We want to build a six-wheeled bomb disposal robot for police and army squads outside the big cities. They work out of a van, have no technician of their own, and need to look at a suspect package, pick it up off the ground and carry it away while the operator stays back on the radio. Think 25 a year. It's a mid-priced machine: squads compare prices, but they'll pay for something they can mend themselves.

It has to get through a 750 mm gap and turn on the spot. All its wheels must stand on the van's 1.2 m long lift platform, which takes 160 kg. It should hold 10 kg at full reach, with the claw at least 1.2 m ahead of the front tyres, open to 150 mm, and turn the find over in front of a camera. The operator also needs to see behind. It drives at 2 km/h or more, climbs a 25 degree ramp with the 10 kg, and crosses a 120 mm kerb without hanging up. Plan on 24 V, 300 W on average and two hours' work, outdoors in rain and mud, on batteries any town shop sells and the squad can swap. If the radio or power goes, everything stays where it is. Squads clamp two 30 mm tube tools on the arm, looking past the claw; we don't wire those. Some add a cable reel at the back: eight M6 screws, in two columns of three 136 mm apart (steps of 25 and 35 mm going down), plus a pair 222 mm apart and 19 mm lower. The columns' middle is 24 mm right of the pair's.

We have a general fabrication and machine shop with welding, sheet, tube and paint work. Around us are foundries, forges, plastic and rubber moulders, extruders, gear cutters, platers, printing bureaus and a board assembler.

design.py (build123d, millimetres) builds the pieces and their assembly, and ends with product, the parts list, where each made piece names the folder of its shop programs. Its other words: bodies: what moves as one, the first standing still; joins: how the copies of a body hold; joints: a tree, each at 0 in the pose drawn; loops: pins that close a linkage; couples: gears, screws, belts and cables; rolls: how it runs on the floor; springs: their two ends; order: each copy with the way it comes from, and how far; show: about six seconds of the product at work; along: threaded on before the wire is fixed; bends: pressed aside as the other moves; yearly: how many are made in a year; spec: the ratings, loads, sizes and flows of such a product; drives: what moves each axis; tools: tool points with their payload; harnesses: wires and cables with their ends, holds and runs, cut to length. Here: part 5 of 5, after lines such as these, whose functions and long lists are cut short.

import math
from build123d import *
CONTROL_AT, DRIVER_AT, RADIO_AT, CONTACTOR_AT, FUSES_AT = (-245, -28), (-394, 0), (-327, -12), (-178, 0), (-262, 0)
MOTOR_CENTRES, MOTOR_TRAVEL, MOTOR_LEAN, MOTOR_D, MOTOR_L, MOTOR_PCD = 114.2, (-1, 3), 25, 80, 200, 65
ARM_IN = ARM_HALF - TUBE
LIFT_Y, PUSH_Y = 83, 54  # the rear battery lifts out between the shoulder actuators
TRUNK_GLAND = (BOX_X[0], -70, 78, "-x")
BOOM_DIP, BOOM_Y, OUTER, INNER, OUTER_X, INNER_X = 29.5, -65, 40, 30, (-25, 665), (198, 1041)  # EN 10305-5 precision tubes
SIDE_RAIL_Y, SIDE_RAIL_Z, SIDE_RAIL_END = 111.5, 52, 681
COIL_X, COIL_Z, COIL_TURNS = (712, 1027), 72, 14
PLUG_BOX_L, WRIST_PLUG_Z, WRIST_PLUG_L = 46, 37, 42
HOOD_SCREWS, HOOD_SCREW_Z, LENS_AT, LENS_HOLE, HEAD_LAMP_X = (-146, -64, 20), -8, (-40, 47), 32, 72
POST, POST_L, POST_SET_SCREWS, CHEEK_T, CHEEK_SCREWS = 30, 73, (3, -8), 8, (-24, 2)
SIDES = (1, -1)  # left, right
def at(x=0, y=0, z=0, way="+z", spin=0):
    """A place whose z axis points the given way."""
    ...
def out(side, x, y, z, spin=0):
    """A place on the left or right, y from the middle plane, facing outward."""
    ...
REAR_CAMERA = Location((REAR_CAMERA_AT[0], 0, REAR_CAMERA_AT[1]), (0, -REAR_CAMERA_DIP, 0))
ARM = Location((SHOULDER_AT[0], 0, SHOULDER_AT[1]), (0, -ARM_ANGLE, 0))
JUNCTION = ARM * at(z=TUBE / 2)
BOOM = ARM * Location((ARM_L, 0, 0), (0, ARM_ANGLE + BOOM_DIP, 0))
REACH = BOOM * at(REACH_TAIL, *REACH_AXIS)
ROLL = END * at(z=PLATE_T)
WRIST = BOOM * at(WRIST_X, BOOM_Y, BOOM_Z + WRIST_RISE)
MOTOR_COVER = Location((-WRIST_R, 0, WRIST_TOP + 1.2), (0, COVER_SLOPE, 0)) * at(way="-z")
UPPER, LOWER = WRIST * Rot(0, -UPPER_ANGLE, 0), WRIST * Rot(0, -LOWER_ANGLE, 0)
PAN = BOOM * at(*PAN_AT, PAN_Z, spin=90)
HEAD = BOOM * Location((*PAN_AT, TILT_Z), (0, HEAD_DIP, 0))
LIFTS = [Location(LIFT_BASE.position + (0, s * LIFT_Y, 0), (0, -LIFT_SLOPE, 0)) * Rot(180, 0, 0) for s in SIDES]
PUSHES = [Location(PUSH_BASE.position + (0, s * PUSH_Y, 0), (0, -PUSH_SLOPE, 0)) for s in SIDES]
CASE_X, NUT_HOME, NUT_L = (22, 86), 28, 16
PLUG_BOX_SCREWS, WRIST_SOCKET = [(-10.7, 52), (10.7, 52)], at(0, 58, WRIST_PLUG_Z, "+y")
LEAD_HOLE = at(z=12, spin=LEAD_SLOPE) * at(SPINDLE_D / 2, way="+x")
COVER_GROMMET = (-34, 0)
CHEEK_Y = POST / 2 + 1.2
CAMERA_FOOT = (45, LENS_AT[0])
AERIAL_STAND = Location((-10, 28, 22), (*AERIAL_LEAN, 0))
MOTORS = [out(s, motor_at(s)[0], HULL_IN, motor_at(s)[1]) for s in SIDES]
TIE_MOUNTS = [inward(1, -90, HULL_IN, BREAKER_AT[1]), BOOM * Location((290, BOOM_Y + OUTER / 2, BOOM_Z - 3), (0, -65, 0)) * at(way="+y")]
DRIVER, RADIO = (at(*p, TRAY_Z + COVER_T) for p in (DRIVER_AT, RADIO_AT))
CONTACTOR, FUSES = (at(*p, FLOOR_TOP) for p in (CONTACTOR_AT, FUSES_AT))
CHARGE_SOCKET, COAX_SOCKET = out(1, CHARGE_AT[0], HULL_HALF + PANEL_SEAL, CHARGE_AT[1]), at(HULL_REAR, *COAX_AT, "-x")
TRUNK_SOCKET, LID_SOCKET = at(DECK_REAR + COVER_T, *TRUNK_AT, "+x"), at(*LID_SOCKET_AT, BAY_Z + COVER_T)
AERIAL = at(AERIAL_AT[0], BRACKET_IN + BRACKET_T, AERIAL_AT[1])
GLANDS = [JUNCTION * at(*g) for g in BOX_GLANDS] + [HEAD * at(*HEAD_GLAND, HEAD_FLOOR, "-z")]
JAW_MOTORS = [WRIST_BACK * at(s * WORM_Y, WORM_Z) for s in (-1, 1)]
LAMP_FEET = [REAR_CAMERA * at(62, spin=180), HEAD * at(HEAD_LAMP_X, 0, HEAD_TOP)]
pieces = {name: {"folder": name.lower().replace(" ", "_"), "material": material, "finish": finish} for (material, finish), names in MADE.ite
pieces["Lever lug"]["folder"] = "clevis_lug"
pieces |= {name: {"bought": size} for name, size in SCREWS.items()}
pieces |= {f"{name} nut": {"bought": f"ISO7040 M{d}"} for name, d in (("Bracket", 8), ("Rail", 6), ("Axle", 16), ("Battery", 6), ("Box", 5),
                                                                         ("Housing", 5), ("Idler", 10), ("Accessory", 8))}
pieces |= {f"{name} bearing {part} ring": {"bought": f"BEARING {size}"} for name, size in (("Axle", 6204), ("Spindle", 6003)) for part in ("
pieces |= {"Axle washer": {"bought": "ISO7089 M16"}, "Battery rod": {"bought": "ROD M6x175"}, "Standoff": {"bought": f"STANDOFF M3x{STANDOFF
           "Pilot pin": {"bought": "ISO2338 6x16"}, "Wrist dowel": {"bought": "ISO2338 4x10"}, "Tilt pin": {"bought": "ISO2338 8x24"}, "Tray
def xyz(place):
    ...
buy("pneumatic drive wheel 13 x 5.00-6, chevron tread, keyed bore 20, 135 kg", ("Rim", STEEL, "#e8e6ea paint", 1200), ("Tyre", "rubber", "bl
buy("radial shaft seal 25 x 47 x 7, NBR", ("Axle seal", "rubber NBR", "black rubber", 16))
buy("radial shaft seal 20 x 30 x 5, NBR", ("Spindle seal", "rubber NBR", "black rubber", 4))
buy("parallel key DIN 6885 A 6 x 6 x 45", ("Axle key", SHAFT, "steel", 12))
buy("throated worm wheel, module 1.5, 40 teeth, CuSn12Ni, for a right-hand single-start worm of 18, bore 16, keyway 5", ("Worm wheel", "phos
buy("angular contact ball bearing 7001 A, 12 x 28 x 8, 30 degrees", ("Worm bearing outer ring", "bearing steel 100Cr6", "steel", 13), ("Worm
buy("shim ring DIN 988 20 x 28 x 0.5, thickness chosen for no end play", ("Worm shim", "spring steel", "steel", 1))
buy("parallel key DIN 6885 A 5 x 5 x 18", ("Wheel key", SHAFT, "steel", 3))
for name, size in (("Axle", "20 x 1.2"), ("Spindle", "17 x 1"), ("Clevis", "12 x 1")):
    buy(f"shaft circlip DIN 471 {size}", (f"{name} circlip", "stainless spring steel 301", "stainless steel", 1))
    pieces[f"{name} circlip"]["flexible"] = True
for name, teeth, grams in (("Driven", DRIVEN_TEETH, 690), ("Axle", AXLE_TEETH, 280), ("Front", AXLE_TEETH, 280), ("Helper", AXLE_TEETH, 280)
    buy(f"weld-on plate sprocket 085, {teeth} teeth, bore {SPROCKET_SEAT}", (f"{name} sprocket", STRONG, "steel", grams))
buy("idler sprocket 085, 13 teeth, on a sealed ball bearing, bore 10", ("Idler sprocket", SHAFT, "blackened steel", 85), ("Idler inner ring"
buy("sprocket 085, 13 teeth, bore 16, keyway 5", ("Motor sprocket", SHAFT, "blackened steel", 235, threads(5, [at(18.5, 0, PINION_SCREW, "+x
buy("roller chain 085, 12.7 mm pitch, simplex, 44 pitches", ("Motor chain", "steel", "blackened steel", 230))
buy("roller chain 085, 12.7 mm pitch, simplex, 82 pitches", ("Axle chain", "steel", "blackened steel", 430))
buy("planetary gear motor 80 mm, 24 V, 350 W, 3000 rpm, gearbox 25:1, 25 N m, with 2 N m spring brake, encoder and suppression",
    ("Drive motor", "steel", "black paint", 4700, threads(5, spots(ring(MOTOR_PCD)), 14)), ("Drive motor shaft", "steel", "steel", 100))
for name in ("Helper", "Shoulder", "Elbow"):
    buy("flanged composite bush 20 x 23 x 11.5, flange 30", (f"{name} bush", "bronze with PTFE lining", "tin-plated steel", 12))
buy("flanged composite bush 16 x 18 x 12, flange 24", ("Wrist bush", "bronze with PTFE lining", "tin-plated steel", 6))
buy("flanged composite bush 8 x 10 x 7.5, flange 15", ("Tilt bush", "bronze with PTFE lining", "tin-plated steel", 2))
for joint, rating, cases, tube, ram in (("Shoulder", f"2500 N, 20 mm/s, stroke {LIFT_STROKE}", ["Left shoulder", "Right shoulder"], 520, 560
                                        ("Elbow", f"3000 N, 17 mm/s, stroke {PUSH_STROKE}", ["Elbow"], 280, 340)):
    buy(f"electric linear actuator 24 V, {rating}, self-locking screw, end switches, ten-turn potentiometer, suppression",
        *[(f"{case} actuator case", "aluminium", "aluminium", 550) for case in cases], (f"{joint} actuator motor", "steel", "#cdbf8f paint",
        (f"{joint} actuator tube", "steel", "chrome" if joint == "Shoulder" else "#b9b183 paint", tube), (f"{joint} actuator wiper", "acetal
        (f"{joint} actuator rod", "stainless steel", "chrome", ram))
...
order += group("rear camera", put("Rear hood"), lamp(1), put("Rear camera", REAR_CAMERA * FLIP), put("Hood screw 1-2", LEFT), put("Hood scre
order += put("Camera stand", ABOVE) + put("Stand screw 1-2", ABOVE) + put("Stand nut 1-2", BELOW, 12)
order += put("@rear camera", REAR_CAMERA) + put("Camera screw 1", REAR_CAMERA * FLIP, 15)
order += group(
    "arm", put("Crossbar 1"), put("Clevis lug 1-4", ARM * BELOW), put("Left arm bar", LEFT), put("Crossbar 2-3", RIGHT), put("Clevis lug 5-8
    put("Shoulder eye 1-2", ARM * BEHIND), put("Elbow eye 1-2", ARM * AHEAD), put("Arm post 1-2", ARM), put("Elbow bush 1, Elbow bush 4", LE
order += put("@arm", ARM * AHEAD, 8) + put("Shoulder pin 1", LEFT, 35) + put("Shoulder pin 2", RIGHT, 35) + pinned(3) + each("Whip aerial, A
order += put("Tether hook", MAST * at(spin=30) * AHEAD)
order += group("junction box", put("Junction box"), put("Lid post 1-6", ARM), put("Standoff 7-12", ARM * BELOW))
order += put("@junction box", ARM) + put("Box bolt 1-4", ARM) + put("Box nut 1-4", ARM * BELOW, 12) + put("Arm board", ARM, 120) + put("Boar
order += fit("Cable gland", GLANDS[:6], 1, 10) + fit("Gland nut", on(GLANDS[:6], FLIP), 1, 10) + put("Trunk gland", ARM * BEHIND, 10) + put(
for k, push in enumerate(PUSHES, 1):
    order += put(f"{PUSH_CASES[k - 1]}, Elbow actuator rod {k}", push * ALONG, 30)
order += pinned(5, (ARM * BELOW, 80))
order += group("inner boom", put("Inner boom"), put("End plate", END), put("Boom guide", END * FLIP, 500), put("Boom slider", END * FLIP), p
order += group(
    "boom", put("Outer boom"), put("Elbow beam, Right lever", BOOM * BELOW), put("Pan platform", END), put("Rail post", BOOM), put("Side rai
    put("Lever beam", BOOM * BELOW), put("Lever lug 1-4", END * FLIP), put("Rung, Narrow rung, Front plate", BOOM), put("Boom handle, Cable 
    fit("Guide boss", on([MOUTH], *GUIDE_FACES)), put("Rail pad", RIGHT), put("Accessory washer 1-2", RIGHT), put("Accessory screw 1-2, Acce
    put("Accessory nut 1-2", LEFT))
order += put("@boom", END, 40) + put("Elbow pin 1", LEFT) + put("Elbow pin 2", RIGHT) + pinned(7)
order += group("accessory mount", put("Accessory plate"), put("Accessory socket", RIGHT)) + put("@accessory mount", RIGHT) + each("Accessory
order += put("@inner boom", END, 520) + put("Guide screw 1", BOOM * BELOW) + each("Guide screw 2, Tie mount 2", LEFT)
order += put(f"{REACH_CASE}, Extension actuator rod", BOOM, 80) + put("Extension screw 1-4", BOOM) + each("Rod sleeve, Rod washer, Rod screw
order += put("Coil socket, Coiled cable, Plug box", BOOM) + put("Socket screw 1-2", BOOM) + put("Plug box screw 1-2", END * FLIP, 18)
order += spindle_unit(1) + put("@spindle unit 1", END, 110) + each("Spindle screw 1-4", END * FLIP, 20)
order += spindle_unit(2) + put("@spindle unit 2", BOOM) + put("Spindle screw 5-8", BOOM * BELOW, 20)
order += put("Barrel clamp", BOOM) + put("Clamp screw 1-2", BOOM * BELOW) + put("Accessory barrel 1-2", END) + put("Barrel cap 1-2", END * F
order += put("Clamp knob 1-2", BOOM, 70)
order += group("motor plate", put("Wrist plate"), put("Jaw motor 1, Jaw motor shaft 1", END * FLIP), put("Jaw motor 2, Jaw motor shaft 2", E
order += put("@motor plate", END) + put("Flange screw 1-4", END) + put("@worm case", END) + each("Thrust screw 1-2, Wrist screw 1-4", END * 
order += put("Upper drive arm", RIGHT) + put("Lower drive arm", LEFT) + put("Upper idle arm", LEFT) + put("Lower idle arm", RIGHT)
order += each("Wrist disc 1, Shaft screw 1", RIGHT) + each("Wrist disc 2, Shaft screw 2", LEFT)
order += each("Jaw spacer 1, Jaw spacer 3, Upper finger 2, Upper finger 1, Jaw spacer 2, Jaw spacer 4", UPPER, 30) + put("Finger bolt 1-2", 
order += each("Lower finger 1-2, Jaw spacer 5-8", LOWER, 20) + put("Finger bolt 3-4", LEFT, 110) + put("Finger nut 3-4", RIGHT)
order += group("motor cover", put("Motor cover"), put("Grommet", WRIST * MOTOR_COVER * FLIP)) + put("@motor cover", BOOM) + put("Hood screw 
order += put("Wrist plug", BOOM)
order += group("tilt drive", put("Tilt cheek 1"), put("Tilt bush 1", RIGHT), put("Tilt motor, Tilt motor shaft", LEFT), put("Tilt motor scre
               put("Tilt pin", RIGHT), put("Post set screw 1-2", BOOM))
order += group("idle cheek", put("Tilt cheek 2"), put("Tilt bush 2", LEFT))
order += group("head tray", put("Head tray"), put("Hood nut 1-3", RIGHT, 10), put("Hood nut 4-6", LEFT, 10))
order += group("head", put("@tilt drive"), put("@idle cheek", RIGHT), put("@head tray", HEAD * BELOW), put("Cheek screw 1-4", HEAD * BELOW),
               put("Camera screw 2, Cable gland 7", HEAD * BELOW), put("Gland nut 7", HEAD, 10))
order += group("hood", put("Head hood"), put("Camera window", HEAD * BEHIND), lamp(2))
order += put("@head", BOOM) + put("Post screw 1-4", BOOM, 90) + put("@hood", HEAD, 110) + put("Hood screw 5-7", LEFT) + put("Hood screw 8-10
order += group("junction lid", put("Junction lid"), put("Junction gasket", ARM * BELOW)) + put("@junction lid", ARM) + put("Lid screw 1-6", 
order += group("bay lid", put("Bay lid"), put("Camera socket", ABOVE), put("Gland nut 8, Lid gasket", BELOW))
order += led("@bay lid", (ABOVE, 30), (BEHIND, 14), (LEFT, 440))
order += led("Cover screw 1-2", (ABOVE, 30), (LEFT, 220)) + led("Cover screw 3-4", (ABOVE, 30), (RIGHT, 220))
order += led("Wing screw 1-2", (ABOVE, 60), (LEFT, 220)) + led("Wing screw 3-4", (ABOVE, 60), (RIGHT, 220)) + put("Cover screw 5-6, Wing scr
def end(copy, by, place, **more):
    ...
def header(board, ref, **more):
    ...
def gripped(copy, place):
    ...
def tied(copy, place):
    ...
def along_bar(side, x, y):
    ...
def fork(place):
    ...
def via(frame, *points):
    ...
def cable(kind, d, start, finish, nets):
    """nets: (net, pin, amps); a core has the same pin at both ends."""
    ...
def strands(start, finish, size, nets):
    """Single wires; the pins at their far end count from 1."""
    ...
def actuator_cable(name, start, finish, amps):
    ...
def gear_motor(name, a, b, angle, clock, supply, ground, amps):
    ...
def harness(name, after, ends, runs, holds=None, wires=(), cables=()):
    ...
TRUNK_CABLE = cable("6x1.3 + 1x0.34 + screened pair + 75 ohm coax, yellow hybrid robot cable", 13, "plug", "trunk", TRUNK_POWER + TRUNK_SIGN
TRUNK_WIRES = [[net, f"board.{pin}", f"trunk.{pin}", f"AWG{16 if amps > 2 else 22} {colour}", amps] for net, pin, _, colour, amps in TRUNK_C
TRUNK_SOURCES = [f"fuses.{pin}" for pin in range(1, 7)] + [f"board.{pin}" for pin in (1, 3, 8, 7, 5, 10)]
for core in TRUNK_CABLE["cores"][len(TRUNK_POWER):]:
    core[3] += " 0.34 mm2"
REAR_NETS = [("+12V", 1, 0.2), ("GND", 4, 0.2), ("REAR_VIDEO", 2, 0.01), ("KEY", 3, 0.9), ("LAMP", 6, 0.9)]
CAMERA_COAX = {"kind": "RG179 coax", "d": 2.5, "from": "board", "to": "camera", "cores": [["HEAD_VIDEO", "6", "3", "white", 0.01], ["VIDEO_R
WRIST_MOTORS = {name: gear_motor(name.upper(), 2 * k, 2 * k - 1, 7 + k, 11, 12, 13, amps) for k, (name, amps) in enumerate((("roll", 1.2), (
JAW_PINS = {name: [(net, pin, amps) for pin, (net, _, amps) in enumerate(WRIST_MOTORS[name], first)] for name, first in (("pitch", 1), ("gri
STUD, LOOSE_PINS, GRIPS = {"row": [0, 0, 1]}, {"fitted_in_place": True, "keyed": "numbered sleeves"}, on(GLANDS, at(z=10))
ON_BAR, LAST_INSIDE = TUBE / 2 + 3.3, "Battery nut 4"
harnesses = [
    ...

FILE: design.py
    harness("Radio lead", LAST_INSIDE, {"board": header("Control", "J7"), "radio": end("Radio", "JST XH 6", RADIO * at(0, -30, 22))}, [["board", 95, [-302, -60, 378], "radio"]],
            wires=strands("board", "radio", "AWG24", [("+12V", 1, 0.45), ("GND", 5, 0.45), ("RADIO_TX", 2, 0.01), ("RADIO_RX", 3, 0.01), ("VIDEO", 4, 0.01), ("GND", 8, 0.01)])),
    harness("Aerial tail", LAST_INSIDE, {"radio": end("Radio", "SMA", RADIO * at(-15, 41, 9, "+y")), "socket": end("Aerial socket", "solder", COAX_SOCKET * at(z=-12, way="-z"))},
            [["radio", 185, [-344, 100, 334], [-356, 118, 318], [-385, 108, 302], "socket"]], cables=[{"kind": "RG316 coax", "d": 2.5, "from": "radio", "to": "socket", "amps": 0.2}]),
    harness("Aerial lead", "Aerial screw", {"socket": end("Aerial socket", "BNC", COAX_SOCKET * at(z=12)), "aerial": end("Whip aerial", "lead", AERIAL * AERIAL_STAND * at(-21, 0, 12, "-x"))},
            [["socket", 185, [-520, 130, 305], [-490, 188, 340], "aerial"]], cables=[{"kind": "RG174 coax", "d": 2.8, "from": "socket", "to": "aerial", "amps": 0.2}]),
    harness("Trunk tail", LAST_INSIDE, {"board": header("Control", "J5"), "fuses": end("Fuse block", "ferrule", FUSES * at(27, -17, 24), pitch=5),
                                        "trunk": end("Trunk socket", "solder", TRUNK_SOCKET * at(z=-14, way="-z"), pitch=1.6)},
            [["trunk", 31, "y"], {"via": ["y", 115, [-246, 40, 378], [-226, 8, 378], "board"], "cover": "twisted"},
             {"via": ["y", 315, [-238, 78, 335], [-212, 40, 280], [-232, -22, 235], "fuses"], "cover": "braid"}],
            {"y": fork(at(-226, 56, 368, "-x"))}, [[net, source, *rest] for (net, _, *rest), source in zip(TRUNK_WIRES, TRUNK_SOURCES)]),
    harness("Rear camera tail", LAST_INSIDE, {"board": header("Control", "J8"), "socket": end("Camera socket", "solder", LID_SOCKET * at(z=-12, way="-z"), pitch=2)},
            [["board", 160, [-275, -60, 375], [-260, -10, 368], "socket"]], wires=strands("board", "socket", "AWG22", REAR_NETS)),
    harness("Rear camera", "Cover screw 4", {"plug": end("Camera socket", "M12 5", LID_SOCKET * at(z=10)), "camera": end("Rear camera", "lead", REAR_CAMERA * at(152, 0, -45, "+x")),
                                              "lamp": end("Lamp foot 1", "lead", REAR_CAMERA * at(66, 0, -11.5, "+x"))},
            [{"via": ["plug", 70, "y"], "cover": "sleeve"}, {"via": ["y", 70, "camera"], "cover": "sleeve"}, {"via": ["y", 175, *via(REAR_CAMERA, (150, 0, -14)), "lamp"], "cover": "sleeve"}],
            {"y": fork(Location((-262, 10, 512), (0, -50, 0)))},
            strands("plug", "camera", "AWG22", [("+12V", 1, 0.2), ("GND", 2, 0.2), ("REAR_VIDEO", 3, 0.01)]) + strands("plug", "lamp", "AWG22", [("KEY", 4, 0.9), ("LAMP", 5, 0.9)])),
    harness("Trunk", "Trunk gland nut",
            {"plug": end("Trunk socket", "M23 12", TRUNK_SOCKET * at(z=50), drawn="Trunk plug-1"), "board": header("Arm", "J1", **LOOSE_PINS),
             "trunk": {"by": "strip", "body": "arm"} | fork(JUNCTION * at(*TRUNK_GLAND) * at(z=-12, way="-z"))},
            [["plug", 760, [-50, 30, 360], [50, 5, 356], [110, -58, 356], [55, -119, 368], [-30, -122, 390], [-130, -119, 435], "bar", 150, *via(ARM, (172, -105, 55)), "gland", 22, "trunk"],
             ["trunk", 58, "board"]],
            {"bar": tied("Right arm bar", ARM * Location((185, 7 - ARM_IN, 0), (0, -40, 0))), "gland": gripped("Trunk gland", JUNCTION * at(*TRUNK_GLAND) * at(z=10))},
            TRUNK_WIRES, [TRUNK_CABLE]),
    harness("Extension", "Plug box screw 2", {"board": header("Arm", "J4", **LOOSE_PINS), "actuator": end("Extension actuator case", "lead", REACH * at(70, 0, -33, "-z"))},
            [["board", 100, "gland", 160, *via(ARM, (340, -128, 68)), "bar", 345, *via(ARM, (495, -132, 26), (560, -116, 25)), "actuator"]],
            {"gland": gripped("Cable gland 6", GRIPS[5]), "bar": along_bar("Right", 420, -144)}, cables=[actuator_cable("REACH", "board", "actuator", 2.3)]),
    harness("Coil tail", "Plug box screw 2", {"board": header("Arm", "J5", **LOOSE_PINS), "coil": end("Coil socket", "mould", BOOM * at(680, BOOM_Y + 8, COIL_Z + 2, "-x"))},
            [["board", 95, "gland", 212, *via(ARM, (300, -134, 52), (350, -130, 24)), "bar", 610, *via(ARM, (488, -120, 18), (522, -102, -25), (535, -95, -130)),
              *via(BOOM, (210, -60, -140), (262, -38, -50)), "boom", 418, *via(BOOM, (340, -54.5, 62), (610, -54.5, 62)), "coil"]],
            {"gland": gripped("Cable gland 5", GRIPS[4]), "bar": along_bar("Right", 445, -135),
             "boom": tied("Tie mount 2", TIE_MOUNTS[1] * at(z=8.3, way="+x"))},
            cables=[cable("14x0.25 grey robot cable", 6.2, "board", "coil",
                          WRIST_MOTORS["roll"] + WRIST_MOTORS["pitch"][:3] + WRIST_MOTORS["grip"][:3] + [("BRAKE", 7, 0.2), ("BRAKE_FEED", 14, 0.2)])]),
    harness("Roll lead", "Spindle screw 4",
            {"box": end("Plug box", "M8 8", ROLL * at(16, 37, 26.5, "+x"), **LOOSE_PINS), "motor": end("Roll motor", "lead", ROLL * LEAD_HOLE * at(z=-9))},
            [{"via": ["box", 135, *via(ROLL, (70, 10, 24), (46, -26, 15)), "motor"], "cover": "sleeve"}],
            wires=strands("box", "motor", "AWG26", gear_motor("ROLL", 1, 2, 3, 4, 5, 6, 1.2) + [("BRAKE", 7, 0.2), ("BRAKE_FEED", 8, 0.2)])),
    # The loop over the wrist is long enough for the whole roll
    harness("Wrist", "Wrist plug",
            {"box": end("Plug box", "M12 12", ROLL * WRIST_SOCKET * at(z=WRIST_PLUG_L), drawn="Wrist plug-1", fitted_in_place=True),
             **{name: end(f"Jaw motor {k}", "lead", motor * at(0, 16, -58, "+y"), after="Wrist screw-4") for k, (name, motor) in enumerate(zip(("pitch", "grip"), JAW_MOTORS), 1)}},
            [{"via": ["box", 275, *via(ROLL, (0, 160, 43), (0, 185, 78), (0, 150, 113)), "grommet"], "cover": "sleeve"},
             ["grommet", 42, "pitch"], ["grommet", 42, "grip"]],
            {"grommet": gripped("Grommet", WRIST * MOTOR_COVER * at(*COVER_GROMMET))},
            [wire for name, nets in JAW_PINS.items() for wire in strands("box", name, "AWG26 flex", nets)]),
    harness("Pan lead", "Spindle screw 8", {"board": header("Arm", "J7", **LOOSE_PINS), "motor": end("Pan motor", "lead", PAN * LEAD_HOLE * at(z=-9))},
            [["board", 100, "gland", 160, *via(ARM, (336, 134, 66)), "bar", 105, "elbow", 260, *via(ARM, (640, 110, 66)), "rail", 132, *via(BOOM, (64, 92, 32), (80, 62, 10)), "motor"]],
            {"gland": gripped("Cable gland 4", GRIPS[3]), "bar": along_bar("Left", 420, 135), "elbow": along_bar("Left", 525, 135),
             "rail": tied("Side rail", BOOM * at(18, SIDE_RAIL_Y - ON_BAR, SIDE_RAIL_Z - 10.5, "+x"))},
            cables=[cable("6x0.34 grey robot cable", 6, "board", "motor", gear_motor("PAN", 1, 3, 2, 5, 4, 6, 0.3))]),
    harness("Head", "Post screw 4",
            {"board": header("Arm", "J6", **LOOSE_PINS), "tilt": end("Tilt motor", "M8 6", HEAD * at(-92, CHEEK_Y + CHEEK_T + 1.2, 0, "-y"), fitted_in_place=True),
             "camera": end("Head camera", "M8 4", HEAD * at(CAMERA_FOOT[0] - 25, *LENS_AT, "-x"), fitted_in_place=True), "lamp": end("Lamp foot 2", "lead", LAMP_FEET[1] * at(z=-12, way="-z"))},
            [{"via": ["board", 70, "gland", 215, *via(ARM, (300, 142, 60), (390, 146, 22)), "bar", 100, "elbow", 195, *via(ARM, (620, 130, 44)), "beam", 560,
                      *via(BOOM, (-30, 10, 26), (-90, -20, 10), (-160, -10, 0), (-165, 45, 20), (-122, 48, 80)), "tray", 24, "head"], "cover": "grey sleeve"},
             {"via": ["head", 205, *via(HEAD, (-145, 0, 38), (-128, -45, 18), (-102, -48, 3)), "tilt"], "cover": "sleeve"},
             ["head", 200, *via(HEAD, (-110, -20, 45)), "camera"], ["head", 122, *via(HEAD, (-125, 45, 30)), "motor", 165, *via(HEAD, (-30, 41, 26), (50, 30, 35)), "lamp"]],
            {"gland": gripped("Cable gland 3", GRIPS[2]), "tray": gripped("Cable gland 7", GRIPS[6]), "bar": along_bar("Left", 445, 145), "elbow": along_bar("Left", 545, 145),
             "beam": tied("Elbow beam", BOOM * at(0, 62, ON_BAR, spin=-25) * RIGHT), "head": fork(GLANDS[6] * at(z=-14, way="-z")),
             "motor": tied("Tilt motor", HEAD * at(-55, 41, 17.6, "+x"))},
            strands("board", "tilt", "AWG26 flex", gear_motor("TILT", 2, 1, 7, 8, 9, 10, 0.4)) + strands("board", "camera", "AWG26 flex", [("+12V", 5, 0.35), ("GND", 11, 0.35)])
            + strands("board", "lamp", "AWG22 flex", [("KEY", 3, 0.9), ("LAMP", 4, 0.9)]), [CAMERA_COAX]),
]
for k, (side, s) in enumerate(zip(SIDE_NAMES, SIDES), 1):
    lift, push, tail = LIFTS[k - 1], PUSHES[k - 1], MOTORS[k - 1] * at(-18, 0, -MOTOR_L, "-z")
    terminals = DRIVER * out(-s, s * 13, 50, 18)
    motor_nets = [(f"{side.upper()}_{net}", pin, amps) for pin, (net, amps) in enumerate((("MOTOR_A", 17), ("MOTOR_B", 17), ("BRAKE_A", 0.5), ("BRAKE_B", 0.5), ("ENCODER_5V", 0.02),
                                                                                            ("ENCODER_0V", 0.02), ("ENCODER_A", 0.001), ("ENCODER_B", 0.001)), 1)]
    motor_cable = cable("6x0.25 + 2x2.5 hybrid motor cable", 9, "motor", "driver", motor_nets)
    for core in motor_cable["cores"][:2]:
        core[3] += " 2.5 mm2"
    harnesses += [
        harness(f"Drive motor {side}", LAST_INSIDE, {"motor": end(f"Drive motor {k}", "lead", tail), "driver": end("Drive controller", "pluggable 5.08 8", terminals, amps=23, mm2=4, keyed="coding pins")},
                [["motor", 180, [(tail.position.X + terminals.position.X) / 2, -s * 121, 312], "driver"]], cables=[motor_cable]),
        harness(f"Shoulder {side}", LAST_INSIDE, {"board": header("Control", f"J{k + 2}", keyed="numbered sleeves"),
                                                  "actuator": end(f"{side.title()} shoulder actuator case", "lead", lift * at(CASE_X[1], 0, -22, "+x"))},
                [["board", 495 - s * 50, [CONTROL_AT[0] - s * 14, 60, 382], [CONTROL_AT[0] - s * 14 + 8, 88, 335], [-205, 45 + s * 45, 296], [-155, s * 88, 285], [-30, s * 92, 275], "tube", 50, "actuator"]],
                {"tube": tied(f"Shoulder actuator tube {k}", lift * at(135, 0, -18.3, "+x"))}, cables=[actuator_cable(side.upper(), "board", "actuator", 6)]),
        harness(f"Elbow {side}", "Clevis circlip 6", {"board": header("Arm", f"J{k + 1}", **LOOSE_PINS), "actuator": end(f"Elbow actuator case {k}", "lead", push * at(72, -6, 33))},
                [["board", 72, "gland", 195, *via(ARM, (450, s * PUSH_Y - 4, 88)), "actuator"]], {"gland": gripped(f"Cable gland {k}", GRIPS[k - 1])},
                cables=[actuator_cable(side.upper(), "board", "actuator", 6)]),
    ]

product = {
    "name": "Six-wheeled bomb disposal robot",
    "yearly": 25,
    "pieces": pieces,
    "bodies": bodies,
    "joins": joins,
    "joints": joints,
    "loops": loops,
    "couples": couples,
    "drives": drives,
    "rolls": {"along": [1, 0, 0], "wheels": [[name, f"Tyre-{k}"] for k, name in enumerate(WHEEL_NAMES, 1)]},
    # A boot's neck is stretched on its tube and swings with it
    "bends": [[f"Boot-{k}", f"Shoulder actuator {part}-{k}"] for k in (1, 2) for part in ("tube", "rod")],
    # The coiled cable only stretches like a spring; it carries the wrist's fourteen cores
    "springs": [{"copy": "Coiled cable-1", "from": ["boom", xyz(BOOM * at(COIL_X[0], BOOM_Y, COIL_Z))], "to": ["inner boom", xyz(BOOM * at(COIL_X[1], BOOM_Y, COIL_Z))]}],
    "tools": [{"on": "Upper finger-1", "at": xyz(UPPER * at(121, 3, -66)), "payload_kg": 10}],
    "harnesses": harnesses,
    "order": order,
    "show": [{"move": {"grip": -20, "shoulder": 4, "roll": -150}, "seconds": 0.8},
             {"move": {"shoulder": 0, "roll": 0}, "seconds": 0.8},
             {"move": {"grip": 35}, "seconds": 0.6},
             {"move": {"shoulder": 30, "elbow": 8, "extension": -150, "wrist pitch": 25, "camera tilt": 8}, "seconds": 1.5},
             {"move": {"claw roll": 90, "extension": 150, "camera pan": 35}, "seconds": 1.3},
             {"move": {"roll": -450, "shoulder": 45, "elbow": -25, "extension": -180, "claw roll": 0, "camera pan": 0}, "seconds": 1.6}],
    "spec": {"grams": 130000, "volts": 24, "watts": 300, "run_hours": 2, "use": "vehicle, outdoor"},
}
